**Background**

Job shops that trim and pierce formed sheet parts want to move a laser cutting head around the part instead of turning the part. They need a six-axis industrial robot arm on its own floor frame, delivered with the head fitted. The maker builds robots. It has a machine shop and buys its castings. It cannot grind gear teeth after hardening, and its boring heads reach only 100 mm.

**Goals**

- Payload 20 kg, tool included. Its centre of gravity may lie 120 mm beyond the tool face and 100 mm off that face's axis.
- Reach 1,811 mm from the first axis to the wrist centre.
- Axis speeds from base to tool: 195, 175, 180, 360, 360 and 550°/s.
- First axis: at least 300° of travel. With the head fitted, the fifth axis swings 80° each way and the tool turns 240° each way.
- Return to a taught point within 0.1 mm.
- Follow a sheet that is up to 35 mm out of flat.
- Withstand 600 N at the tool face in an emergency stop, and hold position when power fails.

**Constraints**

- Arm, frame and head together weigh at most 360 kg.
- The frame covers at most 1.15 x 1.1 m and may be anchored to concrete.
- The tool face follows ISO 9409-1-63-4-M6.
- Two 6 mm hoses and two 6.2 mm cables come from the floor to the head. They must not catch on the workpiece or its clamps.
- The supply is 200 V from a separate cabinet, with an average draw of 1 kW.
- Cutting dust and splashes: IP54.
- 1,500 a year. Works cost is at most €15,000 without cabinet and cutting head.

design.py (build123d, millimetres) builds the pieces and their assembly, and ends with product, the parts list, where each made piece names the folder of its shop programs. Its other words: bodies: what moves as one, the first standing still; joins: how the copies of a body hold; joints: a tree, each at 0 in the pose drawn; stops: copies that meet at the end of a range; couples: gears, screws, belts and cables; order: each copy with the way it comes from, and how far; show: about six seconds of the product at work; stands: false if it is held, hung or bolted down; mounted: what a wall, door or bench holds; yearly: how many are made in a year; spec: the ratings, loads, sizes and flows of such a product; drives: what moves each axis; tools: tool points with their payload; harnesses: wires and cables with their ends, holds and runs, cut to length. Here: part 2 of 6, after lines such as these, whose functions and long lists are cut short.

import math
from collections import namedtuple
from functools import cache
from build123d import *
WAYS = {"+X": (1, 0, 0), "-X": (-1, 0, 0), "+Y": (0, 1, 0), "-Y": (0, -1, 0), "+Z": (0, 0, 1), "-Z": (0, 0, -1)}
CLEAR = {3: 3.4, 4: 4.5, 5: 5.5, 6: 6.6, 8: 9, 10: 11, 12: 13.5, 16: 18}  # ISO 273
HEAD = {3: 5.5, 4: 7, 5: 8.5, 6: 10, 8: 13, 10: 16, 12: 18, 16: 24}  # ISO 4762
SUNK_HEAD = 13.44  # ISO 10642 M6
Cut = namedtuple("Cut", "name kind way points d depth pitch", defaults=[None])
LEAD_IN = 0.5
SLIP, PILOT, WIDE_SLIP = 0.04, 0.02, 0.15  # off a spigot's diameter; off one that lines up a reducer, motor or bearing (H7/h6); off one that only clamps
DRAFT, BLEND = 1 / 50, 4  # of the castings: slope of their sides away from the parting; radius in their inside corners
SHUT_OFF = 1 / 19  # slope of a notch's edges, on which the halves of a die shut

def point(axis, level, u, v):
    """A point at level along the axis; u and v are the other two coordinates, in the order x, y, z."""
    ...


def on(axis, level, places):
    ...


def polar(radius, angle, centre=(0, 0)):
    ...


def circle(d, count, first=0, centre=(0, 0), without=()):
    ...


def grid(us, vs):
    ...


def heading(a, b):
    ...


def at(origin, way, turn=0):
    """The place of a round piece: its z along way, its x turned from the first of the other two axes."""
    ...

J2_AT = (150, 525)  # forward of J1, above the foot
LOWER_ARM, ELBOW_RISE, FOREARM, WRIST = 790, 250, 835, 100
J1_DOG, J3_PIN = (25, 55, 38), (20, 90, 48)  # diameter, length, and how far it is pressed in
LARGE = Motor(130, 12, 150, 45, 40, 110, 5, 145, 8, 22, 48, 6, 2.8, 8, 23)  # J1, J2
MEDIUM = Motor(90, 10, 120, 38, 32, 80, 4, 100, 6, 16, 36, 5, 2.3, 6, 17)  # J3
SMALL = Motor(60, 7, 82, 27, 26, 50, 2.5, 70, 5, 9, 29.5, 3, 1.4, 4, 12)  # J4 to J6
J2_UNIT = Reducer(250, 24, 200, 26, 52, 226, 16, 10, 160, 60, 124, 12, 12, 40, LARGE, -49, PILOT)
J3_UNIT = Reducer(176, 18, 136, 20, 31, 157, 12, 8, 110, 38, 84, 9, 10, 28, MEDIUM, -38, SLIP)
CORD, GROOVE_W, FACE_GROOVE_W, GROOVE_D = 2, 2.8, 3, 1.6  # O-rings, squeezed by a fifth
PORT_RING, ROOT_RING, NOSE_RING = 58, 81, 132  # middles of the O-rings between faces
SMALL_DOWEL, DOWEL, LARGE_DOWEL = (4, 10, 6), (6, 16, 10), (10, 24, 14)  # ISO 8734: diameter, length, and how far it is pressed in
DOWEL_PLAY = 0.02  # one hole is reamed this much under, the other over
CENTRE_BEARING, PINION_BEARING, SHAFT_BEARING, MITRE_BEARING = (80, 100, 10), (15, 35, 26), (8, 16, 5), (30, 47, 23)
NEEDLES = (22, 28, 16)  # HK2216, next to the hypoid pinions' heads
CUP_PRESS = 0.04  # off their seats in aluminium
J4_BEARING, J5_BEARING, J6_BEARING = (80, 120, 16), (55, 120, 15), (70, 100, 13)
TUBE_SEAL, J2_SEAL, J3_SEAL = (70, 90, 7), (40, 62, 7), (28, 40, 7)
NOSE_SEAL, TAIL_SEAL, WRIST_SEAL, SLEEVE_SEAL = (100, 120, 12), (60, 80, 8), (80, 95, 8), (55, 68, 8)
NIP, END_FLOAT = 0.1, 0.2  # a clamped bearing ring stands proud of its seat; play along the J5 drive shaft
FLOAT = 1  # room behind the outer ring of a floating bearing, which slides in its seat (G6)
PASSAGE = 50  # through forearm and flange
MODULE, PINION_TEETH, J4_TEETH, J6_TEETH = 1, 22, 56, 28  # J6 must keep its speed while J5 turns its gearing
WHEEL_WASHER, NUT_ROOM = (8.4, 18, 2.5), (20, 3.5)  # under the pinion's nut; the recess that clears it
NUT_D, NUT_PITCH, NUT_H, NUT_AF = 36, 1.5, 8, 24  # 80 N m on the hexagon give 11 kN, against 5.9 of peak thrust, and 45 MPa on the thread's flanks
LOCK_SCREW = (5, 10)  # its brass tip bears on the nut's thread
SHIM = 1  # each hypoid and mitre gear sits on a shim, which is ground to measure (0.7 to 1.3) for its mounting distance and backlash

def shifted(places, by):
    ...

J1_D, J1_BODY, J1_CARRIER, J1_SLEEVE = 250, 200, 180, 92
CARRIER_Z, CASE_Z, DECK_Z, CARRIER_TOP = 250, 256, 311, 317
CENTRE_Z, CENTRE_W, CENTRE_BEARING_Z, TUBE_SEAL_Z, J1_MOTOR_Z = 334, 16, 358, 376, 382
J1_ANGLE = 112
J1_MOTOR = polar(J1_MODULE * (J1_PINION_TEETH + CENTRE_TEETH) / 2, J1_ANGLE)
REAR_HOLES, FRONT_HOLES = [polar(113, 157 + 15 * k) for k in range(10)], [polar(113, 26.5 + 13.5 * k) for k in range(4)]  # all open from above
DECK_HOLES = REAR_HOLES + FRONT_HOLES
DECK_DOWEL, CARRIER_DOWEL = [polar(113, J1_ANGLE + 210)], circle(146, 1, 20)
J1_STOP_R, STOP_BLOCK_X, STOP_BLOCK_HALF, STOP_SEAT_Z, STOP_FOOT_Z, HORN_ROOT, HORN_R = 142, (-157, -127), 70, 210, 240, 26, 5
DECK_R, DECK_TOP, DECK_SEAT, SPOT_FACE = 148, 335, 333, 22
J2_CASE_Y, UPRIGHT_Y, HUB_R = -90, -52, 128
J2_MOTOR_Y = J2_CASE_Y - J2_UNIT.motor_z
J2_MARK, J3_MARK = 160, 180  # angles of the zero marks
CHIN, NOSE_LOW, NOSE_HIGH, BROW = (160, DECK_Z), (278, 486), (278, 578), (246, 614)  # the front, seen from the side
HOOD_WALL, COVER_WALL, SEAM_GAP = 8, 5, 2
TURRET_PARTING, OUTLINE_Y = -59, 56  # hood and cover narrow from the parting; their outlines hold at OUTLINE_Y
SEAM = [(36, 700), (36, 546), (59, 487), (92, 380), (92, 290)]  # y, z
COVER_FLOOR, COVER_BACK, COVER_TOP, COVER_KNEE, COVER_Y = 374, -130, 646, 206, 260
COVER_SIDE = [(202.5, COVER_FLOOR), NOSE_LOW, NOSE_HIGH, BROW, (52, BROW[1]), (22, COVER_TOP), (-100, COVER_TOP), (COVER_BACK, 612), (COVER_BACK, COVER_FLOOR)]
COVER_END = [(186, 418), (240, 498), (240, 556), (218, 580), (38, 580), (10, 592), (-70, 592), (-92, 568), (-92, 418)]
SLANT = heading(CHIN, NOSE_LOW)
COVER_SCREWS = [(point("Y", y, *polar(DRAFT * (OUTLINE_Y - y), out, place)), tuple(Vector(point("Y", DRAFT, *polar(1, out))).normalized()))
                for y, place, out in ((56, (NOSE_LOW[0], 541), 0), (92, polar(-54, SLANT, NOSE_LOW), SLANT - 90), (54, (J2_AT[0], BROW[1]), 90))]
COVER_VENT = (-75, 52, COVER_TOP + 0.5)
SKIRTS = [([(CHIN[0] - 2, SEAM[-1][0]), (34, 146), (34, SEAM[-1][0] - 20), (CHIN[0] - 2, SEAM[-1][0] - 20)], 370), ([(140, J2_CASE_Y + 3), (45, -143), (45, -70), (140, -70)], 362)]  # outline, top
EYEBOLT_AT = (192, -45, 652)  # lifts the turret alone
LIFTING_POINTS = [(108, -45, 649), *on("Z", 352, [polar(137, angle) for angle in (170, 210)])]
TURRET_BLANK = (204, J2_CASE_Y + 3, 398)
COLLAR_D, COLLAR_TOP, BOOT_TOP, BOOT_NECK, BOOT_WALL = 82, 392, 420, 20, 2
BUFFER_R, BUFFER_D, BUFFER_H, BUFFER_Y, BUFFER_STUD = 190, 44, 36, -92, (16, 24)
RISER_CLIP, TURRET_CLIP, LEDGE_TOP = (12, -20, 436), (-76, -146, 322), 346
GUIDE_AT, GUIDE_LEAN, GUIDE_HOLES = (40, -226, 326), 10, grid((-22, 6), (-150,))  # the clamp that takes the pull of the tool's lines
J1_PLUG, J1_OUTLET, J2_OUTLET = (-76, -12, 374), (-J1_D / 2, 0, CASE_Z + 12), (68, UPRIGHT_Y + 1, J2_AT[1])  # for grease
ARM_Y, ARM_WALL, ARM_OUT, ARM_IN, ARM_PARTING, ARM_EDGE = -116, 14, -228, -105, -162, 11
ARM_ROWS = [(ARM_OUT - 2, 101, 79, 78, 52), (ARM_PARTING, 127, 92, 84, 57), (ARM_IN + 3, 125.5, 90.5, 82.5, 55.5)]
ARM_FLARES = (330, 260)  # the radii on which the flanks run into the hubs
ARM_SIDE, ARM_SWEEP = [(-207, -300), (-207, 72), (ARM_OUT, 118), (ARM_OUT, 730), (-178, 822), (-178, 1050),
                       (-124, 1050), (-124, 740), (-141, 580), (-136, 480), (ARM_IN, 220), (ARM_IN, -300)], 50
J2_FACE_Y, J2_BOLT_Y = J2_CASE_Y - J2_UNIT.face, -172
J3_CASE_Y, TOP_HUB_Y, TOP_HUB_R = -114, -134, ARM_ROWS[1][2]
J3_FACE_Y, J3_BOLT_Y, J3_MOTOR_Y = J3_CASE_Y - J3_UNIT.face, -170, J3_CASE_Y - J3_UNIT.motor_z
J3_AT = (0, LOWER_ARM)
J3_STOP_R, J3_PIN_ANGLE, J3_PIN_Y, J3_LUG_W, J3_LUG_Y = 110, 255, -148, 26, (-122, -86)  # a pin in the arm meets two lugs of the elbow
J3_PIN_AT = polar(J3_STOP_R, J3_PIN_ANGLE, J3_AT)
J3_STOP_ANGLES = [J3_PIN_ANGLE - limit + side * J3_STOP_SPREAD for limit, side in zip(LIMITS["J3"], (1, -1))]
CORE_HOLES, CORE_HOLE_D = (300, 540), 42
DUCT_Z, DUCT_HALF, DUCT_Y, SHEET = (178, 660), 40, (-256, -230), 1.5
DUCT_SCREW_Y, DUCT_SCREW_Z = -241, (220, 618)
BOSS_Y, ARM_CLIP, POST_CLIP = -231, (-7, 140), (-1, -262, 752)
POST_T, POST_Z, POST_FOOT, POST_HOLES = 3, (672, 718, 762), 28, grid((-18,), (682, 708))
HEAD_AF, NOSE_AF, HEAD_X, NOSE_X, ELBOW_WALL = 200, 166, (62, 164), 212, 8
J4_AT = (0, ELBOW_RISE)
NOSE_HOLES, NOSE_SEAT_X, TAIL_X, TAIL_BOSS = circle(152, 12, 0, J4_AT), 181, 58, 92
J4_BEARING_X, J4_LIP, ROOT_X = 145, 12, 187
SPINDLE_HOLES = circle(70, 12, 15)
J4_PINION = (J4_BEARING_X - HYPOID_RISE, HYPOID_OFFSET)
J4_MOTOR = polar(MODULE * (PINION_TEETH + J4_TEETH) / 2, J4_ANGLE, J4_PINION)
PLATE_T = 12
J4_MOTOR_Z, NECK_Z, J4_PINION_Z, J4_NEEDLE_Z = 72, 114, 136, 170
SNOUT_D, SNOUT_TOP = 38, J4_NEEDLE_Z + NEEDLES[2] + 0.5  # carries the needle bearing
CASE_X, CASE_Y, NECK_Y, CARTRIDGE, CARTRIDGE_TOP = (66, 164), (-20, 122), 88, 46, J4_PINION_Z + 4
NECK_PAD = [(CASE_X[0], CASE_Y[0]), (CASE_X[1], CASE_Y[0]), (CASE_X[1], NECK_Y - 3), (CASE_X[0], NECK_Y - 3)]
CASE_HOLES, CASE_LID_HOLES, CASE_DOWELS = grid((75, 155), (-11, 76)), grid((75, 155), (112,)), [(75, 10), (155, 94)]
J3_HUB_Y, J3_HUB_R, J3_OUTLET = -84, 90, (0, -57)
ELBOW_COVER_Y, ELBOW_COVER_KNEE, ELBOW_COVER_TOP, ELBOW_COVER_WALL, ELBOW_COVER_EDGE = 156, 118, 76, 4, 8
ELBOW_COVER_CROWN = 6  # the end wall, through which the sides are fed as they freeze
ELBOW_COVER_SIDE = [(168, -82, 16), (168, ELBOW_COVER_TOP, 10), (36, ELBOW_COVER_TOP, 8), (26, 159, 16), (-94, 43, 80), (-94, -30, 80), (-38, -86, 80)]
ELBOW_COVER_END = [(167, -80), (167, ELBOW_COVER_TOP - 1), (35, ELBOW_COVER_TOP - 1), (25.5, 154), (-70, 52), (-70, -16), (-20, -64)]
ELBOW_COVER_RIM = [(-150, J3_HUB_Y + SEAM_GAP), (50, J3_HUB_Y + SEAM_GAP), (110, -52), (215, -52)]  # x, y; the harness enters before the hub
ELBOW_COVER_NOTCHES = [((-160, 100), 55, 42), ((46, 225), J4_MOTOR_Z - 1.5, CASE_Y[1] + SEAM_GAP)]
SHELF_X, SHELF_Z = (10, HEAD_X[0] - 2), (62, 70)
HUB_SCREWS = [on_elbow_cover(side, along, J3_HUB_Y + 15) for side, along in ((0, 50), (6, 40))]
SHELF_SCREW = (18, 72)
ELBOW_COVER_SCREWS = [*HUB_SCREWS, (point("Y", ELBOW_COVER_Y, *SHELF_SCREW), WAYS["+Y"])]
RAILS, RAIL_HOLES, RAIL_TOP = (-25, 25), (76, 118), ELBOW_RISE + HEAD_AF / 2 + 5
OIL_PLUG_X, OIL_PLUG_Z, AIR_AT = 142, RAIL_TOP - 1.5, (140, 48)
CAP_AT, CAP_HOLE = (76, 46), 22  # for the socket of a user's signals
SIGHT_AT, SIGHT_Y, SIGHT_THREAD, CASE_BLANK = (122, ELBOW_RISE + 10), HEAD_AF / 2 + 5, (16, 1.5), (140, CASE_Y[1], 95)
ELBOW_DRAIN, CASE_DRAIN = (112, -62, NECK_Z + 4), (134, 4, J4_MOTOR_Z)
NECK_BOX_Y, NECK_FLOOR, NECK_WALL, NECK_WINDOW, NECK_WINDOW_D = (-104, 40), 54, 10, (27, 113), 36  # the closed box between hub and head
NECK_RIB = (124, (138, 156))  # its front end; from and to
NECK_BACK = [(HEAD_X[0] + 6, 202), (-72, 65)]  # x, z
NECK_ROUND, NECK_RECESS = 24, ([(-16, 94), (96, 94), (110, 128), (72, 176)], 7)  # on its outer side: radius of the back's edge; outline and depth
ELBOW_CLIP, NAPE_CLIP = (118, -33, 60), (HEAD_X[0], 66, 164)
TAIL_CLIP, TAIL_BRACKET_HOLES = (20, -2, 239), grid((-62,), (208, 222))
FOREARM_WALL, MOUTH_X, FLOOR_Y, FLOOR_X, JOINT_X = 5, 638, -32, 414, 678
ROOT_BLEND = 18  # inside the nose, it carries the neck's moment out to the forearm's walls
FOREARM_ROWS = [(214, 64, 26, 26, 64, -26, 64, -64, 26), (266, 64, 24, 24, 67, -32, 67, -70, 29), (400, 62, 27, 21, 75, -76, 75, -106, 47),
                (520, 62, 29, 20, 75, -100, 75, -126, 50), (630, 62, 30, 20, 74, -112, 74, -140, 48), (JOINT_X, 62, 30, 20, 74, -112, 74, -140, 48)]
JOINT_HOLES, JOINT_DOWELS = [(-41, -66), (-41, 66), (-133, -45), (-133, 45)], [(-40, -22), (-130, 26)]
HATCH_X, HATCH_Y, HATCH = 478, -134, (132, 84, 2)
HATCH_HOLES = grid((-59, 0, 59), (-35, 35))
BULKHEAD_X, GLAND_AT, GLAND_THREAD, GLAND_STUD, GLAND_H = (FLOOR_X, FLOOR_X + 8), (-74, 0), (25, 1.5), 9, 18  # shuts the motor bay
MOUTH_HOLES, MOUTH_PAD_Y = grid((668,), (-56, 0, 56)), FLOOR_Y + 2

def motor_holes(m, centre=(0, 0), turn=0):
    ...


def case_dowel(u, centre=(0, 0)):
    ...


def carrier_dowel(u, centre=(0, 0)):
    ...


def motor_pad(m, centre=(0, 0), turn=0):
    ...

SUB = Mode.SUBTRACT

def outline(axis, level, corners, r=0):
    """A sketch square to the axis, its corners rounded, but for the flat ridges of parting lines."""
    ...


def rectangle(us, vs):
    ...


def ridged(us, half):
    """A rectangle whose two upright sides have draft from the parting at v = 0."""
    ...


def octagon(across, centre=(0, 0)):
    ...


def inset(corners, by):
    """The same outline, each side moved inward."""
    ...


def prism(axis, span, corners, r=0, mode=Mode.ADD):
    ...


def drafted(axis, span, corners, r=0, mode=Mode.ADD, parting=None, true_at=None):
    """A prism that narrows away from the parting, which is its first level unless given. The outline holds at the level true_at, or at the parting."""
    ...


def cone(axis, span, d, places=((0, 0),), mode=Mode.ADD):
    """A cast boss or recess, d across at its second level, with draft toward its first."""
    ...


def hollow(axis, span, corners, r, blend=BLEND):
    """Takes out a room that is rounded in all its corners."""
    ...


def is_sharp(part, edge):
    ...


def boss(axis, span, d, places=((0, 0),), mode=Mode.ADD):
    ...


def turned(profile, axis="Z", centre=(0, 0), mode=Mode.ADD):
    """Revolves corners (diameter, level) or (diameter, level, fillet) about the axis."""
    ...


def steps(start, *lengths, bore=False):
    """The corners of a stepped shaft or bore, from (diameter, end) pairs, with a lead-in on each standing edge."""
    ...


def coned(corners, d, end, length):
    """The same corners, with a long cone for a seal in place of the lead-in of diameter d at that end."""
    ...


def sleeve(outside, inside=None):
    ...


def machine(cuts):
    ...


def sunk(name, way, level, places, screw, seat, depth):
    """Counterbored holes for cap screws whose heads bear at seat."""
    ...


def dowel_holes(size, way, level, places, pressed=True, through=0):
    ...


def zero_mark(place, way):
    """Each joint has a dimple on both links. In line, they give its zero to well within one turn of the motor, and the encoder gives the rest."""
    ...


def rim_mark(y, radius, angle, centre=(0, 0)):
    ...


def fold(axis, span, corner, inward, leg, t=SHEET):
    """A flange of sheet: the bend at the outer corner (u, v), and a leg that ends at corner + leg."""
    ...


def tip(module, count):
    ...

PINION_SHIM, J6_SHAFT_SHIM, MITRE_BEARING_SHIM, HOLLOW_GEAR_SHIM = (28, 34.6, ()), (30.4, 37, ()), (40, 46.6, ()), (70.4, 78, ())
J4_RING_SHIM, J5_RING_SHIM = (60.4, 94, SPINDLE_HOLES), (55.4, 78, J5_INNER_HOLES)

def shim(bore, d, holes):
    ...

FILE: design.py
@cache
def make_pinion_shim():
    return shim(*PINION_SHIM)


def make_j4_ring_shim():
    return shim(*J4_RING_SHIM)


def make_j5_ring_shim():
    return shim(*J5_RING_SHIM)


@cache
def make_j6_shaft_shim():  # one sets the mitre driver, one the J6 ring
    return shim(*J6_SHAFT_SHIM)


def make_mitre_bearing_shim():  # ground so that the J5 ring nips the mitre bearing by 0.02 as it clamps the J5 bearing
    return shim(*MITRE_BEARING_SHIM)


def make_hollow_gear_shim():
    return shim(*HOLLOW_GEAR_SHIM)


def pinion_seat(way, floor, places):
    """The bore for a hypoid pinion's shim, bearing pair and nut, from the floor of the gear chamber."""
    return [Cut("pinion bearing seat", "bore", way, on(way, floor, places), PINION_BEARING[1], NUT_H + PINION_BEARING[2] + SHIM),
            Cut("pinion nut thread", "thread", way, on(way, floor, places), NUT_D, NUT_H + NUT_PITCH, NUT_PITCH)]


def lock_thread(nut, wall_y):
    """For the screw that locks the bearing nut whose middle is given, from the wall at wall_y."""
    x, y, z = nut
    return Cut("lock screw thread", "thread", (0, -1, 0), [(x, wall_y, z)], LOCK_SCREW[0], y - wall_y - NUT_D / 2 + 0.5)


# ---------------------------------------------------------------- turret
def seam_side(y, gap=0):
    """All that lies between the cover's seam and y."""
    return [(u + gap, v) for u, v in SEAM] + [(y, SEAM[-1][1]), (y, SEAM[0][1])]


def cover_tabs(screws, wall, length):
    for spot, out in screws:
        with Locations(Plane(Vector(spot) - Vector(out) * wall, Vector(0, 1, 0).cross(Vector(out)), out)), Locations((0, 10 - length / 2, -7)):
            Box(22, length, 14)


def cover_threads(screws, wall):
    return [Cut("cover thread", "thread", out, [tuple(Vector(spot) - Vector(out) * wall)], 6, 14) for spot, out in screws]


def countersink(screws, wall):
    with BuildPart() as sink:
        sleeve([(SUNK_HEAD, 1), (SUNK_HEAD, 0), (CLEAR[6], (CLEAR[6] - SUNK_HEAD) / 2), (CLEAR[6], -wall - 1)])
    with Locations(*[at(*screw) for screw in screws]):
        add(sink.part, mode=SUB)


HOOD = [polar(-20, SLANT, CHIN), NOSE_LOW, NOSE_HIGH, BROW, (0, BROW[1]), (0, polar(-20, SLANT, CHIN)[1])]
HOOD_BACK = 56


def turret_hood():
    slope = dict(parting=TURRET_PARTING, true_at=OUTLINE_Y)
    with BuildPart() as hood:
        drafted("Y", (J2_CASE_Y + 3, 110), HOOD, 18, **slope)
        drafted("Y", (UPRIGHT_Y - 2, 112), inset(HOOD, HOOD_WALL), 18 - HOOD_WALL, SUB, **slope)
        prism("Y", (-110, 112), rectangle((-10, 300), (200, DECK_Z)), mode=SUB)
        prism("Z", (300, 700), [(-10, -110), (HOOD_BACK + 1, -110), (HOOD_BACK - 1, TURRET_PARTING), (HOOD_BACK + 3, 112), (-10, 112)], mode=SUB)
        prism("X", (0, 300), seam_side(200), mode=SUB)
    return hood.part


@cache
def turret_casting():
    hub = 2 * HUB_R - 2
    with BuildPart() as turret:
        turned([(0, DECK_Z), (2 * DECK_R, DECK_Z), (2 * DECK_R - 2, DECK_TOP, 5), (202, DECK_TOP, BLEND), (200, J1_MOTOR_Z - 10, 8), (117, J1_MOTOR_Z - 10, BLEND),
                (116, J1_MOTOR_Z - 1, 2), (COLLAR_D, J1_MOTOR_Z - 1), (COLLAR_D - 0.4, COLLAR_TOP), (0, COLLAR_TOP)])  # deck, dome and, the boot's collar
        drafted("Z", (J1_MOTOR_Z - 23, J1_MOTOR_Z), motor_pad(LARGE, J1_MOTOR, J1_ANGLE), 20, true_at=J1_MOTOR_Z)
        cone("Z", (DECK_Z + 4, J1_MOTOR_Z - 5), 71, [J1_MOTOR])
        cone("Z", (DECK_TOP, J1_PLUG[2] + 2.5), 24, [J1_PLUG[:2]])
        prism("Z", (DECK_Z, DECK_TOP), rectangle((60, CHIN[0] - 2), (J2_CASE_Y + 3, SEAM[-1][0])))  # floor of the hood
        prism("Y", (J2_CASE_Y + 3, SEAM[-1][0]), [(CHIN[0] - 4, DECK_Z), polar(29, SLANT, (CHIN[0] - 4, DECK_Z)), (CHIN[0] - 4, DECK_TOP)])
        cone("Z", (DECK_TOP - 8, DECK_Z + J1_DOG[2] + 10), 48, [(J1_STOP_R, 0)])  # holds the stop dog
        add(turret_hood())
        prism("Y", (SEAM[-1][0] - HOOD_WALL, SEAM[-1][0]), [(112, DECK_Z + 2), (CHIN[0] - 2, DECK_Z + 2), (196, COVER_FLOOR - 3), (112, COVER_FLOOR - 3)])  # cheek
        for corners, top in SKIRTS:
            drafted("Z", (DECK_Z, DECK_TOP), corners)
            drafted("Z", (DECK_Z, top), corners[:2] + [(x, y - math.copysign(HOOD_WALL + 2, y)) for x, y in corners[1::-1]])
        drafted("Y", (J2_CASE_Y + 3, UPRIGHT_Y), [(0, DECK_TOP - 8), (CHIN[0], DECK_TOP - 8), (272, NOSE_LOW[1]), J2_AT, (24, J2_AT[1])], parting=TURRET_PARTING)  # upright
        turned([(0, J2_CASE_Y), (hub, J2_CASE_Y), (hub + 1.6, UPRIGHT_Y + 1, 8), (0, UPRIGHT_Y + 1)], "Y", J2_AT)
        loft([outline("Y", y, rectangle((J2_AT[0] - half, J2_AT[0] + half), (BROW[1] - 3, top)), r)
              for y, half, top, r in ((TURRET_PARTING, 62, 644, 5), (-30, 58, 640, 5), (2, 52, BROW[1] + 2, 2))], ruled=True)  # crest
        for x, y, z in EYEBOLT_AT, LIFTING_POINTS[0]:
            drafted("Y", (TURRET_PARTING, y + 15), rectangle((x - 15, x + 15), (BROW[1] - 4, z + 2)), 5)
        for x, y, z in LIFTING_POINTS[1:]:
            cone("Z", (DECK_Z, z), 30, [(x, y)])
        drafted("Y", (UPRIGHT_Y, J2_MOTOR_Y), motor_pad(LARGE, J2_AT), 20, true_at=J2_MOTOR_Y)
        drafted("Y", (TURRET_PARTING, J2_CASE_Y + 1), rectangle((140, 188), (DECK_Z + 1, 368)), 4)  # forward stop
        drafted("Y", (TURRET_PARTING, J2_CASE_Y + 3), [(-52, 466), (-52, 448), (20, 410), (30, 466)], 4)  # backward stop
        prism("Z", (DECK_Z, LEDGE_TOP), [(TURRET_CLIP[0], -120), (TURRET_CLIP[0], -164), (20, -164), (52, -126)], 8)  # ledge for the harness
        x, y, z = RISER_CLIP
        prism("X", (x, x + 16), [(UPRIGHT_Y - 4, z - 13), (y + 11, z - 11), (y + 11, z + 11), (UPRIGHT_Y - 4, z + 13)], 4)
        cover_tabs(COVER_SCREWS, COVER_WALL, 44)
    return turret.part


def reducer_seat(u, case_y, centre, seal):
    """What a housing needs for a reducer on one side and its motor on the other."""
    m, floor, motor_y = u.motor, case_y + u.back + 1, case_y - u.motor_z
    return [Cut("reducer seat", "seat", "-Y", on("Y", case_y, [centre]), u.body, u.back + 1),
            Cut("seal seat", "seat", "-Y", on("Y", floor, [centre]), seal[1], seal[2] + 1),
            Cut("shaft way", "pocket", "-Y", on("Y", floor + seal[2] + 1, [centre]), seal[0] + 6, motor_y - floor - seal[2]),
            Cut("reducer threads", "thread", "-Y", on("Y", case_y, circle(u.holes, u.count, 0, centre)), u.screw, 2 * u.screw + 4),
            dowel_holes(DOWEL, "-Y", case_y, case_dowel(u, centre)),
            Cut("motor seat", "bore", "+Y", on("Y", motor_y, [centre]), m.spigot, m.spigot_h + 1),
            Cut("motor threads", "thread", (0, 1, 0), on("Y", motor_y, motor_holes(m, centre)), m.screw, 1.5 * m.screw + 3)]  # blind: the grease lies behind them


def screw_faces(places):
    return Cut("J1 screw faces", "pocket", "+Z", on("Z", DECK_TOP + 20, places), SPOT_FACE, DECK_TOP + 20 - DECK_SEAT)


TURRET_FACES = [screw_faces(REAR_HOLES), *[Cut("eyebolt face", "pocket", "+Z", [(x, y, z + 4)], d, 4) for (x, y, z), d in ((EYEBOLT_AT, SPOT_FACE), (LIFTING_POINTS[0], 32))]]
TURRET_CUTS = [
    Cut("J1 case seat", "seat", "-Z", [(0, 0, DECK_Z)], J1_BODY, 9),
    Cut("gear chamber", "pocket", "-Z", [(0, 0, DECK_Z + 9)], 182, CENTRE_BEARING_Z - DECK_Z - 9),
    Cut("bearing seat", "seat", "-Z", [(0, 0, CENTRE_BEARING_Z)], CENTRE_BEARING[1] + PILOT, CENTRE_BEARING[2] + FLOAT),  # the reducer's own ball bearing locates the gear
    Cut("tube seal seat", "seat", "-Z", [(0, 0, TUBE_SEAL_Z - TUBE_SEAL[2])], TUBE_SEAL[1], TUBE_SEAL[2]),
    Cut("tube way", "pocket", "-Z", [(0, 0, TUBE_SEAL_Z)], TUBE_SEAL[0] + 2, COLLAR_TOP - TUBE_SEAL_Z + 1),
    Cut("J1 motor seat", "seat", "+Z", [(*J1_MOTOR, J1_MOTOR_Z)], LARGE.spigot, LARGE.spigot_h + GROOVE_D),
    Cut("pinion pocket", "pocket", "+Z", [(*J1_MOTOR, J1_MOTOR_Z - LARGE.spigot_h - GROOVE_D)], 58, 55.9),
    Cut("J1 case holes", "hole", (0, 0, -1), on("Z", DECK_Z, DECK_HOLES), CLEAR[10], DECK_TOP - DECK_Z),
    screw_faces(FRONT_HOLES),
    Cut("J1 motor threads", "thread", (0, 0, 1), on("Z", J1_MOTOR_Z, motor_holes(LARGE, J1_MOTOR, J1_ANGLE)), LARGE.screw, 15),
    *reducer_seat(J2_UNIT, J2_CASE_Y, J2_AT, J2_SEAL),
    Cut("eyebolt thread", "thread", (0, 0, 1), [EYEBOLT_AT], 8, 16),
    Cut("lifting threads", "thread", (0, 0, 1), LIFTING_POINTS, 12, 22),
    Cut("stop dog seat", "bore", "-Z", [(J1_STOP_R, 0, DECK_Z)], J1_DOG[0] - DOWEL_PLAY, J1_DOG[2]),
    dowel_holes(LARGE_DOWEL, "-Z", DECK_Z, DECK_DOWEL, pressed=False),
    Cut("equipment thread", "thread", (0, -1, 0), [TURRET_BLANK], 6, 10),
    zero_mark((-DECK_R, 0, DECK_Z + 4), "-X"), rim_mark(J2_CASE_Y + 5, HUB_R - 0.8, J2_MARK, J2_AT),
    Cut("grease port face", "pocket", "+Z", [(*J1_PLUG[:2], J1_PLUG[2] + 2.5)], 26, 2.5),
    Cut("grease port", "thread", (0, 0, 1), [J1_PLUG], 10, J1_PLUG[2] - CENTRE_BEARING_Z, 1),
    Cut("J2 grease outlet", "thread", (0, 1, 0), [J2_OUTLET], 10, 12, 1),
    Cut("clip thread", "thread", (-1, 0, 0), [RISER_CLIP], 6, 16),
    Cut("clip thread", "thread", (-1, 0, 0), [TURRET_CLIP], 6, 12),
    Cut("bracket threads", "thread", (0, 0, 1), on("Z", LEDGE_TOP, GUIDE_HOLES), 6, 14),
    *cover_threads(COVER_SCREWS, COVER_WALL),
]


def make_turret():
    with BuildPart() as turret:
        add(turret_casting())
        machine(TURRET_FACES + TURRET_CUTS)
    return turret.part


GUIDE_LEG_X, GUIDE_LEG, GUIDE_BEND_Y = (GUIDE_AT[0] - 12, GUIDE_AT[0] + 30), 36, GUIDE_AT[1] + 2 * POST_T
GUIDE_BRACKET = [*grid(GUIDE_LEG_X, (GUIDE_BEND_Y,)), (GUIDE_LEG_X[1], GUIDE_BEND_Y + 10), (18, -139), (-33, -139), (-33, -162), (GUIDE_LEG_X[0], GUIDE_BEND_Y + 10)]


def make_guide_bracket():  # holds the tool's lines clear of the J1 stop
    top = LEDGE_TOP + POST_T
    with BuildPart() as bracket:
        prism("Z", (LEDGE_TOP, top), GUIDE_BRACKET)
        fold("X", GUIDE_LEG_X, (GUIDE_AT[1], top), (1, 0), (0, -GUIDE_LEG), POST_T)
        boss("Z", (LEDGE_TOP, top), CLEAR[6], GUIDE_HOLES, SUB)
        boss("Y", (GUIDE_AT[1], GUIDE_AT[1] + POST_T), CLEAR[6], [GUIDE_AT[::2]], SUB)
    return bracket.part


def cover_body(wall):
    with BuildPart() as body:
        sides = [(y, inset(COVER_SIDE, DRAFT * (y - OUTLINE_Y))) for y in (20 - wall, COVER_KNEE - wall / 3)]
        loft([outline("Y", y, inset(corners, wall), 18 - wall) for y, corners in (*sides, (COVER_Y - wall, inset(COVER_END, -wall / 2)))], ruled=True)
        fillet([e for e in body.edges() if e.bounding_box().size.Y < 0.1 and e.center().Y > 100], 12 - wall)
    return body.part


def notch(span, corners, r):
    """A gap in a cover's wall that ends at the second y and widens toward the rim."""
    with BuildPart() as gap:
        loft([outline("Y", y, inset(corners, SHUT_OFF * (y - span[1])), r) for y in span], ruled=True)
    return gap.part


def cover_parting():
    """All that lies on the turret's side of the cover's edge."""
    with BuildPart() as side:
        prism("X", (-200, 340), seam_side(-30, SEAM_GAP))
        add(notch((0, 188), rectangle((-180, 46), (310, J1_MOTOR_Z + 16)), 4))  # clears the J1 motor's pad
    return side.part


@cache
def cover_casting():
    with BuildPart() as cover:
        add(cover_body(0))
        add(cover_body(COVER_WALL), mode=SUB)
        add(cover_parting(), mode=SUB)
    return cover.part


COVER_CUTS = [Cut("vent", "hole", "+Z", [COVER_VENT], 10, COVER_WALL + 1)]


def make_shoulder_cover():
    with BuildPart() as cover:
        add(cover_casting())
        countersink(COVER_SCREWS, COVER_WALL)
        machine(COVER_CUTS)
    return cover.part


# ---------------------------------------------------------------- lower arm
def arm_outline(y, foot, top, foot_half, top_half, wall):
    """Both hubs and the beam in one line, without a corner."""
    flank = [(foot_half - wall, 0), (top_half - wall, LOWER_ARM)]
    lean, side = heading(*flank) - 90, []
    for (half, z), r, flare, way in zip(flank, (foot - wall, top - wall), (f + wall for f in ARM_FLARES), (1, -1)):
        turn = lean + way * math.degrees(math.acos((half * math.cos(math.radians(lean)) + flare) / (r + flare)))
        centre = polar(r + flare, turn, (0, z))
        side += [polar(-flare, angle, centre) for angle in (turn, (turn + lean) / 2, lean)][::way]
    ring = on("Y", y, [*side, (0, LOWER_ARM + top - wall), *[(-x, z) for x, z in side[::-1]], (0, wall - foot), side[0]])
    return Face(Wire([Edge.make_line(*ring[k:k + 2]) if k in (2, 9) else Edge.make_three_point_arc(*ring[k:k + 3]) for k in (0, 2, 3, 5, 7, 9, 10, 12)]))


def arm_body(wall):
    """The skin, or with a wall the room between the hubs."""
    side = outline("X", -2 * HUB_R, inset(ARM_SIDE, wall))
    side = side.fillet_2d(ARM_SWEEP, side.vertices().filter_by_position(Axis.Z, 0, LOWER_ARM + TOP_HUB_R))
    with BuildPart() as body:
        loft([arm_outline(*row, wall) for row in ARM_ROWS], ruled=True)
        extrude(side, 4 * HUB_R, dir=WAYS["+X"], mode=Mode.INTERSECT)
        if wall:
            prism("X", (-150, 150), rectangle((-260, -80), (62, LOWER_ARM - 52)), mode=Mode.INTERSECT)
            boss("Y", (-260, -80), J2_UNIT.body + 28, mode=SUB)
            boss("Y", (ARM_Y - wall, -80), 2 * (HUB_R + wall), mode=SUB)
            boss("Y", (-260, -80), J3_UNIT.body + 26, [J3_AT], SUB)
            prism("X", (-150, 150), rectangle((TOP_HUB_Y - wall, -80), (CORE_HOLES[1], LOWER_ARM)), mode=SUB)
        else:
            fillet([edge for edge in body.edges() if is_sharp(body.part, edge)], ARM_EDGE)
    return body.part

@cache
def arm_casting():
    with BuildPart() as arm:
        add(arm_body(0))
        turned([(0, ARM_Y), (2 * HUB_R + 2, ARM_Y), (2 * HUB_R + 34, -94), (0, -94)], "Y", mode=SUB)
        prism("X", (-150, 150), rectangle((TOP_HUB_Y, -80), (CORE_HOLES[1], LOWER_ARM + 2 * TOP_HUB_R)), mode=SUB)
        drafted("Y", (ARM_PARTING, ARM_PARTING + 22), rectangle((-18, 18), (0.8 - HUB_R, 10 - HUB_R)), 1)  # where the ingate is ground off
        cone("Y", (-110, BUFFER_Y), BUFFER_D, [(0, BUFFER_R)])
        cone("Y", (ARM_OUT + 8, BOSS_Y), 20, [ARM_CLIP, *POST_HOLES])
        for side, z in grid((-1, 1), DUCT_SCREW_Z):
            drafted("Y", (ARM_OUT + 5, DUCT_SCREW_Y - 9), rectangle((side * (DUCT_HALF - SHEET - 9), side * (DUCT_HALF - SHEET)), (z - 9, z + 9)), 2, true_at=DUCT_Y[1])
        add(arm_body(ARM_WALL), mode=SUB)
        cone("Y", (ARM_OUT + 10, J3_PIN_Y + 9), 42, [J3_PIN_AT])  # a post from wall to wall holds the stop pin
        cone("Y", (ARM_PARTING, -240), CORE_HOLE_D, grid((0,), CORE_HOLES), SUB)  # for the core's prints, under the cable cover
        turned([(0, J2_BOLT_Y - 2), (160, J2_BOLT_Y - 2, 5), (170, -240), (0, -240)], "Y", mode=SUB)
        turned([(0, J3_BOLT_Y - 2), (114, J3_BOLT_Y - 2, 4), (120, -240), (0, -240)], "Y", J3_AT, SUB)
    return arm.part


def carrier_seat(name, u, hub_y, face_y, bolt_y, centre):
    holes, floor = circle(u.out_holes, u.out_count, 0, centre), face_y + 5
    return [Cut(name + " case room", "pocket", "+Y", on("Y", hub_y, [centre]), u.body + 4, hub_y - floor),
            Cut(name + " carrier seat", "seat", "+Y", on("Y", floor, [centre]), u.carrier, 5),
            Cut(name + " carrier holes", "hole", "+Y", on("Y", face_y, holes), CLEAR[u.out_screw], face_y - bolt_y + 2),
            Cut(name + " screw faces", "pocket", "-Y", on("Y", bolt_y - 2, holes), 2 * u.out_screw + 2, 2),
            dowel_holes(DOWEL, "+Y", face_y, carrier_dowel(u, centre)),
            Cut(name + " O-ring groove", "groove", "+Y", on("Y", face_y, [centre]), PORT_RING, GROOVE_D),
            Cut(name + " grease port", "thread", (0, -1, 0), on("Y", bolt_y - 2, [centre]), 10, face_y - bolt_y + 2, 1)]


ARM_CUTS = [
    *carrier_seat("J2", J2_UNIT, ARM_Y, J2_FACE_Y, J2_BOLT_Y, (0, 0)),
    *carrier_seat("J3", J3_UNIT, TOP_HUB_Y, J3_FACE_Y, J3_BOLT_Y, J3_AT),
    Cut("room for the stop pin to bend", "pocket", "+Y", on("Y", TOP_HUB_Y, [J3_PIN_AT]), J3_PIN[0] + 10, TOP_HUB_Y - J3_PIN_Y),
    Cut("stop pin seat", "ream", (0, 1, 0), on("Y", J3_PIN_Y, [J3_PIN_AT]), J3_PIN[0], J3_PIN[2] - 1),
    Cut("drift hole", "hole", (0, 1, 0), on("Y", J3_PIN_Y - J3_PIN[2], [J3_PIN_AT]), 8, J3_PIN_Y - J3_PIN[2] - BOSS_Y),  # drives a bent pin out
    Cut("buffer thread", "thread", (0, 1, 0), [(0, BUFFER_Y, BUFFER_R)], BUFFER_STUD[0], BUFFER_STUD[1] + 3),
    Cut("clip threads", "thread", (0, -1, 0), on("Y", BOSS_Y, [ARM_CLIP, *POST_HOLES]), 6, 20),
    *[Cut("cover threads", "thread", (side, 0, 0), on("X", side * (DUCT_HALF - SHEET), grid((DUCT_SCREW_Y,), DUCT_SCREW_Z)), 6, 9) for side in (-1, 1)],
    rim_mark(ARM_Y - 5, HUB_R - 1.8, J2_MARK), rim_mark(TOP_HUB_Y - 4, TOP_HUB_R - 0.4, J3_MARK, J3_AT),
]


def make_lower_arm():
    with BuildPart() as arm:
        add(arm_casting())
        machine(ARM_CUTS)
        d, floor = J3_PIN[0], J3_PIN_Y - J3_PIN[2]
        turned([(0, floor + 2), (d, floor + 2), (d, floor), (0, floor - 0.3 * d)], "Y", J3_PIN_AT, SUB)  # the stop pin bottoms on the drill point
    return arm.part


J3_STOP_PIN = steps(-J3_PIN[2], (J3_PIN[0] + 0.05, J3_PIN[1] - J3_PIN[2])), None  # s6


def make_j3_stop_pin():
    with BuildPart() as pin:
        sleeve(*J3_STOP_PIN)
    return pin.part


def make_cable_cover():
    with BuildPart() as cover:
        prism("Z", DUCT_Z, rectangle((2 * SHEET - DUCT_HALF, DUCT_HALF - 2 * SHEET), (DUCT_Y[0], DUCT_Y[0] + SHEET)))
        for side in (-1, 1):
            fold("Z", DUCT_Z, (side * DUCT_HALF, DUCT_Y[0]), (-side, 0), (0, DUCT_Y[1] - DUCT_Y[0]))
        boss("X", (-DUCT_HALF, DUCT_HALF), CLEAR[6], grid((DUCT_SCREW_Y,), DUCT_SCREW_Z), SUB)
    return cover.part


POST_ROOT = BOSS_Y - 2 * POST_T
POST = [(POST_ROOT, POST_Z[0]), (POST_ROOT, POST_Z[1]), (POST_ROOT - 10, POST_Z[1]), (POST_CLIP[1] + 10, POST_Z[2]), (POST_CLIP[1] - 10, POST_Z[2]),
        (POST_CLIP[1] - 10, POST_Z[1]), (POST_ROOT - 14, POST_Z[0])]


def make_sleeve_bracket():  # turns the harness onto the J3 axis
    with BuildPart() as bracket:
        prism("X", (POST_CLIP[0] - POST_T, POST_CLIP[0]), POST)
        fold("Z", POST_Z[:2], (POST_CLIP[0], BOSS_Y), (0, -1), (-POST_FOOT, 0), POST_T)
        boss("X", (POST_CLIP[0] - POST_T, POST_CLIP[0]), CLEAR[6], [POST_CLIP[1:]], SUB)
        boss("Y", (BOSS_Y - POST_T, BOSS_Y), CLEAR[6], POST_HOLES, SUB)
    return bracket.part


# ---------------------------------------------------------------- elbow
HEAD_FLAT = HEAD_AF / 2 * math.tan(math.pi / 8)
HEAD_OUTLINE = [*octagon(HEAD_AF, J4_AT)[-1:], *octagon(HEAD_AF, J4_AT)[:4], (-HEAD_AF / 2, NECK_Z + 4), (NECK_Y, NECK_Z + 4), (NECK_Y, ELBOW_RISE - HEAD_FLAT - HEAD_AF / 2 + NECK_Y)]
NECK_ROOM = inset([(HEAD_X[0], NECK_FLOOR + 1), (HEAD_X[0], NECK_BACK[0][1] - 6), (NECK_BACK[1][0] - 11, NECK_FLOOR + 1)], NECK_WALL)


def elbow_neck():
    """A box of triangular section takes the forearm's moment across to the web, which spreads it over the hub."""
    with BuildPart() as neck:
        prism("Y", NECK_BOX_Y, [*NECK_BACK, (NECK_BACK[1][0], 20), (74, 20), (134, NECK_Z + 6), (134, 150), (92, NECK_BACK[0][1])], 6)
        hollow("Y", (J3_HUB_Y - 0.5, 100), [(-140, NECK_FLOOR + 4), (HEAD_X[0], NECK_FLOOR), (HEAD_X[0], NECK_Z + 3), (200, NECK_Z + 6), (200, -40), (-140, -40)], 7, 6)
        (x, z), (_, floor, end) = NECK_BACK[1], ELBOW_COVER_NOTCHES[0]
        drops = [(y, z - floor - SEAM_GAP + SHUT_OFF * (end - y)) for y in NECK_BOX_Y]
        loft([outline("Y", y, [(x + 6, z + 5.5), (x - drop, z - drop), (x + 10, z - drop)], 1.5) for y, drop in drops], ruled=True)  # its lip meets the cover
        ridge = Plane(point("Y", 0, *NECK_BACK[0]), WAYS["+Y"], point("Y", 0, *polar(1, heading(*NECK_BACK))))
        extrude(ridge * outline("Z", 0, rectangle((NECK_BOX_Y[0] - 0.3, 100), (-0.3, 300)), NECK_ROUND), 300, both=True, mode=Mode.INTERSECT)
    return neck.part


def stop_lug(angle, side):
    """Root and tip of the flank that the J3 stop pin strikes, and the tip of its buttress."""
    return [polar(side * v, angle + 90, polar(u, angle)) for u, v in ((70, J3_LUG_W / 2), (J3_STOP_R + 12, J3_LUG_W / 2), (J3_STOP_R + 12, 4 - J3_LUG_W / 2))]


@cache
def elbow_casting():
    with BuildPart() as lugs:
        prism("Y", J3_LUG_Y, [*stop_lug(J3_STOP_ANGLES[0], -1), polar(J3_HUB_R + 10, sum(J3_STOP_ANGLES) / 2 + 180), *stop_lug(J3_STOP_ANGLES[1], 1)[::-1]], 5)
        turned([(0, J3_LUG_Y[0]), (2 * J3_HUB_R + 6, J3_LUG_Y[0]), (2 * J3_HUB_R + 5, J3_CASE_Y + 1), (0, J3_CASE_Y + 1)], "Y", mode=SUB)
    with BuildPart() as elbow:
        drafted("X", HEAD_X, HEAD_OUTLINE, 4, true_at=HEAD_X[1])
        prism("Z", (NECK_Z, NECK_Z + 8), NECK_PAD, 8)
        cone("X", (HEAD_X[0], TAIL_X), TAIL_BOSS, [J4_AT])
        add(elbow_neck())
        hollow("Y", (NECK_BOX_Y[0] - 12, NECK_BOX_Y[0] + NECK_RECESS[1]), NECK_RECESS[0], 9, 6)
        turned([(0, J3_CASE_Y), (2 * J3_HUB_R, J3_CASE_Y), (2 * J3_HUB_R + 1.2, J3_HUB_Y, 5), (0, J3_HUB_Y)], "Y")
        drafted("Y", (J3_HUB_Y, J3_MOTOR_Y), motor_pad(MEDIUM), 5, true_at=J3_MOTOR_Y)
        add(lugs.part)
        prism("Y", (NECK_BOX_Y[1] - 2, ELBOW_COVER_Y - 10), [(SHELF_X[0], SHELF_Z[0]), (SHELF_X[1], SHELF_Z[0] - 2.5), *grid(SHELF_X[::-1], SHELF_Z[1:])], 3)  # shelf over the J3 motor
        cone("Y", (NECK_BOX_Y[1] + 50, ELBOW_COVER_Y - ELBOW_COVER_CROWN), 16, [SHELF_SCREW])
        cover_tabs(HUB_SCREWS, ELBOW_COVER_WALL, 30)
        prism("Z", (NECK_FLOOR, SHELF_Z[1]), rectangle((32, 80), (94, 128)), 8, SUB)  # way for the wrist's cables
        prism("X", (HEAD_X[0] - NECK_WALL, HEAD_X[0]), rectangle((NECK_BOX_Y[1] - 6, NECK_Y - 4), (SHELF_Z[0] + 2, 150)), 3)
        x, y, z = ELBOW_CLIP
        loft([outline("X", u, rectangle((y - half, y + half), (z + low, z + high)), 3) for u, half, low, high in
              ((HEAD_X[0] - 8, 10.5, 4, 44), (x - 16, 9.4, -9, 20), (x, 9, -9, 12))], ruled=True)  # lug for the harness
        for y in RAILS:
            drafted("Z", (RAIL_TOP - 8, RAIL_TOP), rectangle((RAIL_HOLES[0] - 12, RAIL_HOLES[1] + 12), (y - 9, y + 9)), 6)
        cone("Z", (RAIL_TOP - 8, RAIL_TOP), 24, [(OIL_PLUG_X, 0)])
        drafted("X", (HEAD_X[0], SIGHT_AT[0] + 14), rectangle((-SIGHT_Y - 2.5, SIGHT_Y + 2.5), (SIGHT_AT[1] - 16, SIGHT_AT[1] + 16)), 4)  # pads for the sight glasses
        drafted("X", (HEAD_X[0], NECK_RIB[0]), rectangle((NECK_Y - 8, NECK_Y + 15), NECK_RIB[1]), 5)
        hollow("Y", (J3_HUB_Y, NECK_BOX_Y[1] - NECK_WALL), NECK_ROOM, 8, 6)
        boss("Y", NECK_BOX_Y, NECK_WINDOW_D, [NECK_WINDOW], SUB)  # the core's prints pass here
        hollow("X", (HEAD_X[0] + 12, J4_BEARING_X - 4), inset(HEAD_OUTLINE, ELBOW_WALL + 4), 8)  # oil room
        boss("X", (J4_BEARING_X - J4_LIP, J4_BEARING_X), J4_BEARING[1] + 28, [J4_AT])  # backs the bearing's shoulder
        boss("Z", (SNOUT_TOP, ELBOW_RISE), NEEDLES[1], [J4_PINION], SUB)
        boss("Z", (CARTRIDGE_TOP + 1, SNOUT_TOP + 2), SNOUT_D + 5, [J4_PINION], SUB)
        boss("Z", (NECK_Z + 6, NECK_Z + 23), 16, CASE_HOLES)  # these keep the threads out of the oil
        boss("X", (HEAD_X[0] + 4, HEAD_X[0] + 19), 24, [NAPE_CLIP[1:]])
        boss("X", (HEAD_X[0] + 4, HEAD_X[0] + 18), 18, TAIL_BRACKET_HOLES)
    return elbow.part


ELBOW_CUTS = [
    *reducer_seat(J3_UNIT, J3_CASE_Y, (0, 0), J3_SEAL),
    Cut("J4 bearing seat", "seat", "+X", [(HEAD_X[1], *J4_AT)], J4_BEARING[1], HEAD_X[1] - J4_BEARING_X),
    Cut("ring gear way", "pocket", "+X", [(J4_BEARING_X, *J4_AT)], 112, J4_LIP + 1),
    Cut("nose threads", "thread", "+X", on("X", HEAD_X[1], NOSE_HOLES), 5, 11),
    Cut("O-ring groove", "groove", "+X", [(HEAD_X[1], *J4_AT)], NOSE_RING, GROOVE_D - NIP),
    Cut("tail seal seat", "seat", "-X", [(TAIL_X, *J4_AT)], TAIL_SEAL[1], TAIL_SEAL[2]),
    Cut("spindle way", "pocket", "-X", [(TAIL_X + TAIL_SEAL[2], *J4_AT)], TAIL_SEAL[0] + 8, 9),
    Cut("O-ring recess", "pocket", "-Z", [(*J4_PINION, NECK_Z)], CARTRIDGE + 2 * GROOVE_W, GROOVE_D),
    Cut("cartridge seat", "seat", "-Z", [(*J4_PINION, NECK_Z + GROOVE_D)], CARTRIDGE, CARTRIDGE_TOP + 2 - NECK_Z - GROOVE_D),
    Cut("gear case threads", "thread", (0, 0, -1), on("Z", NECK_Z, CASE_HOLES), 6, 15),
    Cut("equipment threads", "thread", "+Z", on("Z", RAIL_TOP, grid(RAIL_HOLES, RAILS)), 6, 9),
    Cut("oil port face", "pocket", "+Z", [(OIL_PLUG_X, 0, RAIL_TOP)], 16, RAIL_TOP - OIL_PLUG_Z),
    Cut("oil port", "thread", "+Z", [(OIL_PLUG_X, 0, OIL_PLUG_Z)], 10, 18.5, 1),
    Cut("oil drain face", "pocket", "-Z", [(*ELBOW_DRAIN[:2], ELBOW_DRAIN[2] - 3)], 16, 3),
    *[Cut("sight glass face", "pocket", way, on("Y", side * (SIGHT_Y + 3), [SIGHT_AT]), 24, 3) for way, side in (("-Y", -1), ("+Y", 1))],
    Cut("oil drain", "thread", (0, 0, -1), [ELBOW_DRAIN], 10, ELBOW_WALL + 4, 1),
    *[Cut("sight glass thread", "thread", (0, side, 0), on("Y", side * SIGHT_Y, [SIGHT_AT]), SIGHT_THREAD[0], ELBOW_WALL + 9, SIGHT_THREAD[1]) for side in (-1, 1)],
    rim_mark(J3_CASE_Y + 4, J3_HUB_R + 0.2, J3_MARK),
    Cut("grease outlet", "thread", (0, 1, 0), on("Y", J3_HUB_Y, [J3_OUTLET]), 10, 9, 1),
    *cover_threads(HUB_SCREWS, ELBOW_COVER_WALL), *cover_threads(ELBOW_COVER_SCREWS[-1:], ELBOW_COVER_CROWN),
    Cut("clip thread", "thread", (1, 0, 0), [ELBOW_CLIP], 6, 12),
    Cut("clip thread", "thread", (-1, 0, 0), [NAPE_CLIP], 6, 12),
    Cut("bracket threads", "thread", "-X", on("X", HEAD_X[0], TAIL_BRACKET_HOLES), 5, 11),
]


def make_elbow_housing():
    with BuildPart() as elbow:
        add(elbow_casting())
        machine(ELBOW_CUTS)
    return elbow.part


TAIL_BRACKET_Y, TAIL_BRACKET_LEG = (-76, -48), 39
TAIL_BRACKET = [*grid((HEAD_X[0] - 2 * POST_T,), TAIL_BRACKET_Y), (48, TAIL_BRACKET_Y[1]), (30, 22), (10, 22), (10, -48), (36, TAIL_BRACKET_Y[0])]


def make_tail_bracket():  # holds the harness on the J4 axis
    top = TAIL_CLIP[2]
    with BuildPart() as bracket:
        prism("Z", (top - POST_T, top), TAIL_BRACKET)
        fold("Y", TAIL_BRACKET_Y, (HEAD_X[0], top), (-1, 0), (0, -TAIL_BRACKET_LEG), POST_T)
        boss("Z", (top - POST_T, top), CLEAR[6], [TAIL_CLIP[:2]], SUB)
        boss("X", (HEAD_X[0] - POST_T, HEAD_X[0]), CLEAR[5], TAIL_BRACKET_HOLES, SUB)
    return bracket.part


NOSE_SPIGOT_X, NOSE_SPIGOT, NOSE_FACE_X = J4_BEARING_X + J4_BEARING[2], J4_BEARING[1] - WIDE_SLIP, HEAD_X[1] + NIP
NOSE_SEAL_X = HEAD_X[1] + 7


@cache
def nose_casting():
    with BuildPart() as nose:
        loft([outline("X", x, octagon(across, J4_AT), 4) for x, across in ((NOSE_FACE_X, HEAD_AF), (NOSE_X, NOSE_AF))], ruled=True)
        boss("X", (NOSE_SPIGOT_X, NOSE_FACE_X), NOSE_SPIGOT, [J4_AT])
    return nose.part


NOSE_CUTS = [
    Cut("seal seat", "seat", "+X", [(NOSE_X, *J4_AT)], NOSE_SEAL[1], NOSE_X - NOSE_SEAL_X),
    Cut("spindle way", "pocket", "+X", [(NOSE_SEAL_X, *J4_AT)], 108, NOSE_SEAL_X - NOSE_SPIGOT_X + 0.5),
    *sunk("screw", "+X", NOSE_X, NOSE_HOLES, 5, NOSE_SEAT_X, NOSE_X - HEAD_X[1]),
    zero_mark((NOSE_X, 0, ELBOW_RISE - 67), "+X"),
]


def make_elbow_nose():
    with BuildPart() as nose:
        add(nose_casting())
        machine(NOSE_CUTS)
    return nose.part


CASE_OUTLINE, CASE_Z0 = rectangle(CASE_X, CASE_Y), J4_MOTOR_Z + PLATE_T
J4_FLOOR = J4_PINION_Z - PINION_BEARING[2] - NUT_H
J4_NUT = (*J4_PINION, J4_FLOOR + NUT_H / 2)


@cache
def gear_case_casting():
    with BuildPart() as case:
        drafted("Z", (CASE_Z0, NECK_Z), CASE_OUTLINE, 8, true_at=CASE_BLANK[2] - HEAD[6] / 2)
        prism("X", CASE_X, [(NECK_Y, NECK_Z), (CASE_Y[1] + 1, NECK_Z - 10), (CASE_Y[1] + 1, NECK_Z)], mode=SUB)
        boss("Z", (NECK_Z, CARTRIDGE_TOP), CARTRIDGE - SLIP, [J4_PINION])
        cone("Z", (NECK_Z, SNOUT_TOP), SNOUT_D, [J4_PINION])
    return case.part


GEAR_CASE_CUTS = [
    Cut("wheel chamber", "pocket", "-Z", [(*J4_PINION, CASE_Z0)], tip(MODULE, J4_TEETH) + 3, J4_FLOOR - CASE_Z0),
    Cut("motor pinion chamber", "pocket", "-Z", [(*J4_MOTOR, CASE_Z0)], 28, 25),
    *pinion_seat("-Z", J4_FLOOR, [J4_PINION]), lock_thread(J4_NUT, CASE_Y[0]),
    Cut("needle bearing seat", "bore", "-Z", [(*J4_PINION, J4_PINION_Z + SHIM)], NEEDLES[1] - CUP_PRESS, SNOUT_TOP - J4_PINION_Z - SHIM),
    Cut("lead-in for the needle bearing", "pocket", "+Z", [(*J4_PINION, SNOUT_TOP)], NEEDLES[1] + LEAD_IN, LEAD_IN),
    dowel_holes(SMALL_DOWEL, "-Z", CASE_Z0, CASE_DOWELS),
    Cut("screw holes", "hole", "-Z", on("Z", CASE_Z0, CASE_HOLES), CLEAR[6], NECK_Z - CASE_Z0),
    Cut("plate threads", "thread", "-Z", on("Z", CASE_Z0, CASE_LID_HOLES), 6, 11),
    Cut("equipment thread", "thread", (0, 1, 0), [CASE_BLANK], 6, 10),
]


def make_j4_gear_case():
    with BuildPart() as case:
        add(gear_case_casting())
        machine(GEAR_CASE_CUTS)
    return case.part


def small_motor_seat(way, level, places):
    depth = SMALL.spigot_h + GROOVE_D  # an O-ring lies under the spigot
    return [Cut("motor seat", "seat", way, on(way, level, places), SMALL.spigot, depth),
            Cut("pinion way", "pocket", way, on(way, level + depth, places), 26, PLATE_T - depth + 0.5),
            Cut("motor threads", "thread", way, on(way, level, [p for c in places for p in motor_holes(SMALL, c)]), SMALL.screw, 8.5)]


J4_PLATE_CUTS = [*small_motor_seat("-Z", J4_MOTOR_Z, [J4_MOTOR]),
                 Cut("screw holes", "hole", "-Z", on("Z", J4_MOTOR_Z, CASE_HOLES + CASE_LID_HOLES), CLEAR[6], PLATE_T),
                 Cut("oil drain", "thread", "-Z", [CASE_DRAIN], 10, PLATE_T, 1), Cut("room for the pinion's nut", "pocket", "+Z", on("Z", CASE_Z0, [J4_PINION]), *NUT_ROOM),
                 dowel_holes(SMALL_DOWEL, "+Z", CASE_Z0, CASE_DOWELS, pressed=False)]


def make_j4_motor_plate():
    with BuildPart() as plate:
        prism("Z", (J4_MOTOR_Z, CASE_Z0), CASE_OUTLINE, 8)
        machine(J4_PLATE_CUTS)
    return plate.part


# z along the forearm, from the ring gear's seat
SPINDLE_L, SPINDLE_TAIL, SPINDLE_SPIGOT = ROOT_X - J4_BEARING_X, TAIL_X - 6 - J4_BEARING_X, (PORT_RING + CORD, 4)
SPINDLE_END = SPINDLE_L + SPINDLE_SPIGOT[1]
SPINDLE_NIP = 0.02  # the ring gear's seat is ground this far under its bearing's measured width, so that the gear lies flat as it clamps the bearing
SPINDLE_STEPS = steps(SPINDLE_TAIL, (TAIL_SEAL[0], SPINDLE_NIP), (J4_BEARING[0], J4_BEARING[2]), (94, J4_BEARING[2] + 2), (NOSE_SEAL[0], SPINDLE_L), (SPINDLE_SPIGOT[0] - SLIP, SPINDLE_END))
SPINDLE = coned(coned(SPINDLE_STEPS, TAIL_SEAL[0], SPINDLE_TAIL, 5.5), NOSE_SEAL[0], SPINDLE_L, 4), steps(SPINDLE_TAIL, (PASSAGE, SPINDLE_END), bore=True)
SPINDLE_CUTS = [Cut("screw holes", "hole", "+Z", on("Z", SPINDLE_L, SPINDLE_HOLES), CLEAR[5], SPINDLE_L)]


def make_j4_spindle():
    with BuildPart() as spindle:
        sleeve(*SPINDLE)
        machine(SPINDLE_CUTS)
    return spindle.part


def elbow_cover_body(wall, crown):
    side, radii = [p[:2] for p in ELBOW_COVER_SIDE], [r + (wall if k == 2 else -wall) for k, (_, _, r) in enumerate(ELBOW_COVER_SIDE)]  # the third corner is hollow
    share, sections = 0.8 * crown / (ELBOW_COVER_Y - ELBOW_COVER_KNEE), []  # keeps the wall even on the slopes
    end = [(x + share * (u - x), z + share * (w - z)) for (x, z), (u, w) in zip(ELBOW_COVER_END, side)]
    for y in (J3_HUB_Y - 4 - wall, ELBOW_COVER_KNEE - wall / 3, ELBOW_COVER_Y - crown):
        corners = inset(end, wall) if y > ELBOW_COVER_KNEE else inset(side, wall + DRAFT * (y - ELBOW_COVER_KNEE))
        face = outline("Y", y, corners)
        for corner, r in zip(on("Y", y, corners), radii):
            face = face.fillet_2d(r, [face.vertices().sort_by_distance(corner)[0]])
        sections.append(face)
    with BuildPart() as body:
        loft(sections, ruled=True)
        fillet(body.edges().group_by(Axis.Y)[-1], ELBOW_COVER_EDGE - wall)
    return body.part


def elbow_cover_parting():
    """All that lies on the arm's side of the cover's edge."""
    back = J3_HUB_Y - 40
    with BuildPart() as side:
        prism("Z", (-140, 200), [*ELBOW_COVER_RIM, (ELBOW_COVER_RIM[-1][0], back), (ELBOW_COVER_RIM[0][0], back)])
        for xs, floor, y in ELBOW_COVER_NOTCHES:
            add(notch((back, y), rectangle(xs, (floor, 210)), 3))
    return side.part


@cache
def elbow_cover_casting():
    with BuildPart() as cover:
        add(elbow_cover_body(0, 0))
        add(elbow_cover_body(ELBOW_COVER_WALL, ELBOW_COVER_CROWN), mode=SUB)
        add(elbow_cover_parting(), mode=SUB)
    return cover.part


ELBOW_COVER_CUTS = [Cut(name, "hole", "+Y", on("Y", ELBOW_COVER_Y, [place]), d, ELBOW_COVER_CROWN + 1) for name, place, d in
                    (("air outlet", AIR_AT, CLEAR[8]), ("socket hole", CAP_AT, CAP_HOLE))]


def make_elbow_cover():
    with BuildPart() as cover:
        add(elbow_cover_casting())
        countersink(ELBOW_COVER_SCREWS, ELBOW_COVER_CROWN)
        machine(ELBOW_COVER_CUTS)
    return cover.part


# ---------------------------------------------------------------- forearm
def forearm_body(wall):
    sections = []
    for x, *row in FOREARM_ROWS:
        upper = list(zip(row[::2], row[1::2]))
        crown, keel = (row[0] + DRAFT * row[1], 0), (row[-2] - DRAFT * row[-1], 0)  # ridges at the parting
        sections.append(outline("X", x, inset([crown, *upper, keel, *[(y, -z) for y, z in upper[::-1]]], wall), 4 if wall else 6))
    with BuildPart() as body:
        loft(sections, ruled=True)
        if wall:
            prism("X", (FOREARM_ROWS[0][0] + 2 * wall, JOINT_X + 1), rectangle((-200, 100), (-100, 100)), mode=Mode.INTERSECT)
            prism("Z", (-100, 100), rectangle((FLOOR_X, JOINT_X + 9), (FLOOR_Y - 6, FLOOR_Y)), 2.5, SUB)  # floor of the passage
            prism("Z", (-100, 100), rectangle(BULKHEAD_X, (-200, FLOOR_Y - 3)), mode=SUB)
            prism("Z", (-100, 100), rectangle((JOINT_X - 18, JOINT_X + 9), (-200, FLOOR_Y - 3)), mode=SUB)  # wrist flange
        else:
            prism("Y", (-200, 100), ridged((FOREARM_ROWS[0][0] + 2.1, JOINT_X + 9), 100), mode=Mode.INTERSECT)
    return body.part


@cache
def forearm_casting():
    hatch = rectangle((HATCH_X - HATCH[0] / 2, HATCH_X + HATCH[0] / 2), (-HATCH[1] / 2, HATCH[1] / 2))
    with BuildPart() as arm:
        add(forearm_body(0))
        boss("X", (ROOT_X, FOREARM_ROWS[0][0] + 4), 88)
        fillet(arm.edges(Select.NEW), ROOT_BLEND)
        prism("Y", (HATCH_Y, -100), ridged((hatch[0][0], hatch[1][0]), HATCH[1] / 2), 8)
        add(forearm_body(FOREARM_WALL), mode=SUB)
        prism("Z", (-100, 100), [(MOUTH_X, 100), (MOUTH_X, 20), (MOUTH_X + 12, FLOOR_Y), (JOINT_X + 20, FLOOR_Y), (JOINT_X + 20, 100)], mode=SUB)  # mouth
        prism("Y", (FLOOR_Y, MOUTH_PAD_Y), rectangle((JOINT_X - 20, JOINT_X), (-66, 66)), 3)
        prism("Y", (HATCH_Y, -90), inset(hatch, 13), 8, SUB)
        prism("X", (JOINT_X - 20, JOINT_X), rectangle((-118, -47), (-66, 66)), 8, SUB)  # the motors pass here
        boss("X", (ROOT_X, FOREARM_ROWS[0][0] + 3 * FOREARM_WALL), PASSAGE + 2, mode=SUB)
    return arm.part


FOREARM_CUTS = [
    Cut("spindle seat", "seat", "-X", [(ROOT_X, 0, 0)], SPINDLE_SPIGOT[0], SPINDLE_SPIGOT[1] + GROOVE_D),
    Cut("O-ring groove", "groove", "-X", [(ROOT_X, 0, 0)], ROOT_RING, GROOVE_D),
    Cut("spindle threads", "thread", "-X", on("X", ROOT_X, SPINDLE_HOLES), 5, 16),
    Cut("wrist threads", "thread", "+X", on("X", JOINT_X, JOINT_HOLES), 6, 14),
    Cut("hatch threads", "thread", "-Y", on("Y", HATCH_Y, shifted(HATCH_HOLES, (HATCH_X, 0))), 4, 7.7),
    Cut("gland thread", "thread", (1, 0, 0), on("X", BULKHEAD_X[1], [GLAND_AT]), GLAND_THREAD[0], BULKHEAD_X[1] - BULKHEAD_X[0], GLAND_THREAD[1]),
    Cut("equipment threads", "thread", (0, 1, 0), on("Y", MOUTH_PAD_Y, MOUTH_HOLES), 6, 10),
    dowel_holes(DOWEL, "+X", JOINT_X, JOINT_DOWELS),
    zero_mark((FOREARM_ROWS[0][0] + 4, 0, -FOREARM_ROWS[0][4] - 0.3), "-Z"),
]


def make_forearm():
    with BuildPart() as arm:
        add(forearm_casting())
        machine(FOREARM_CUTS)
    return arm.part
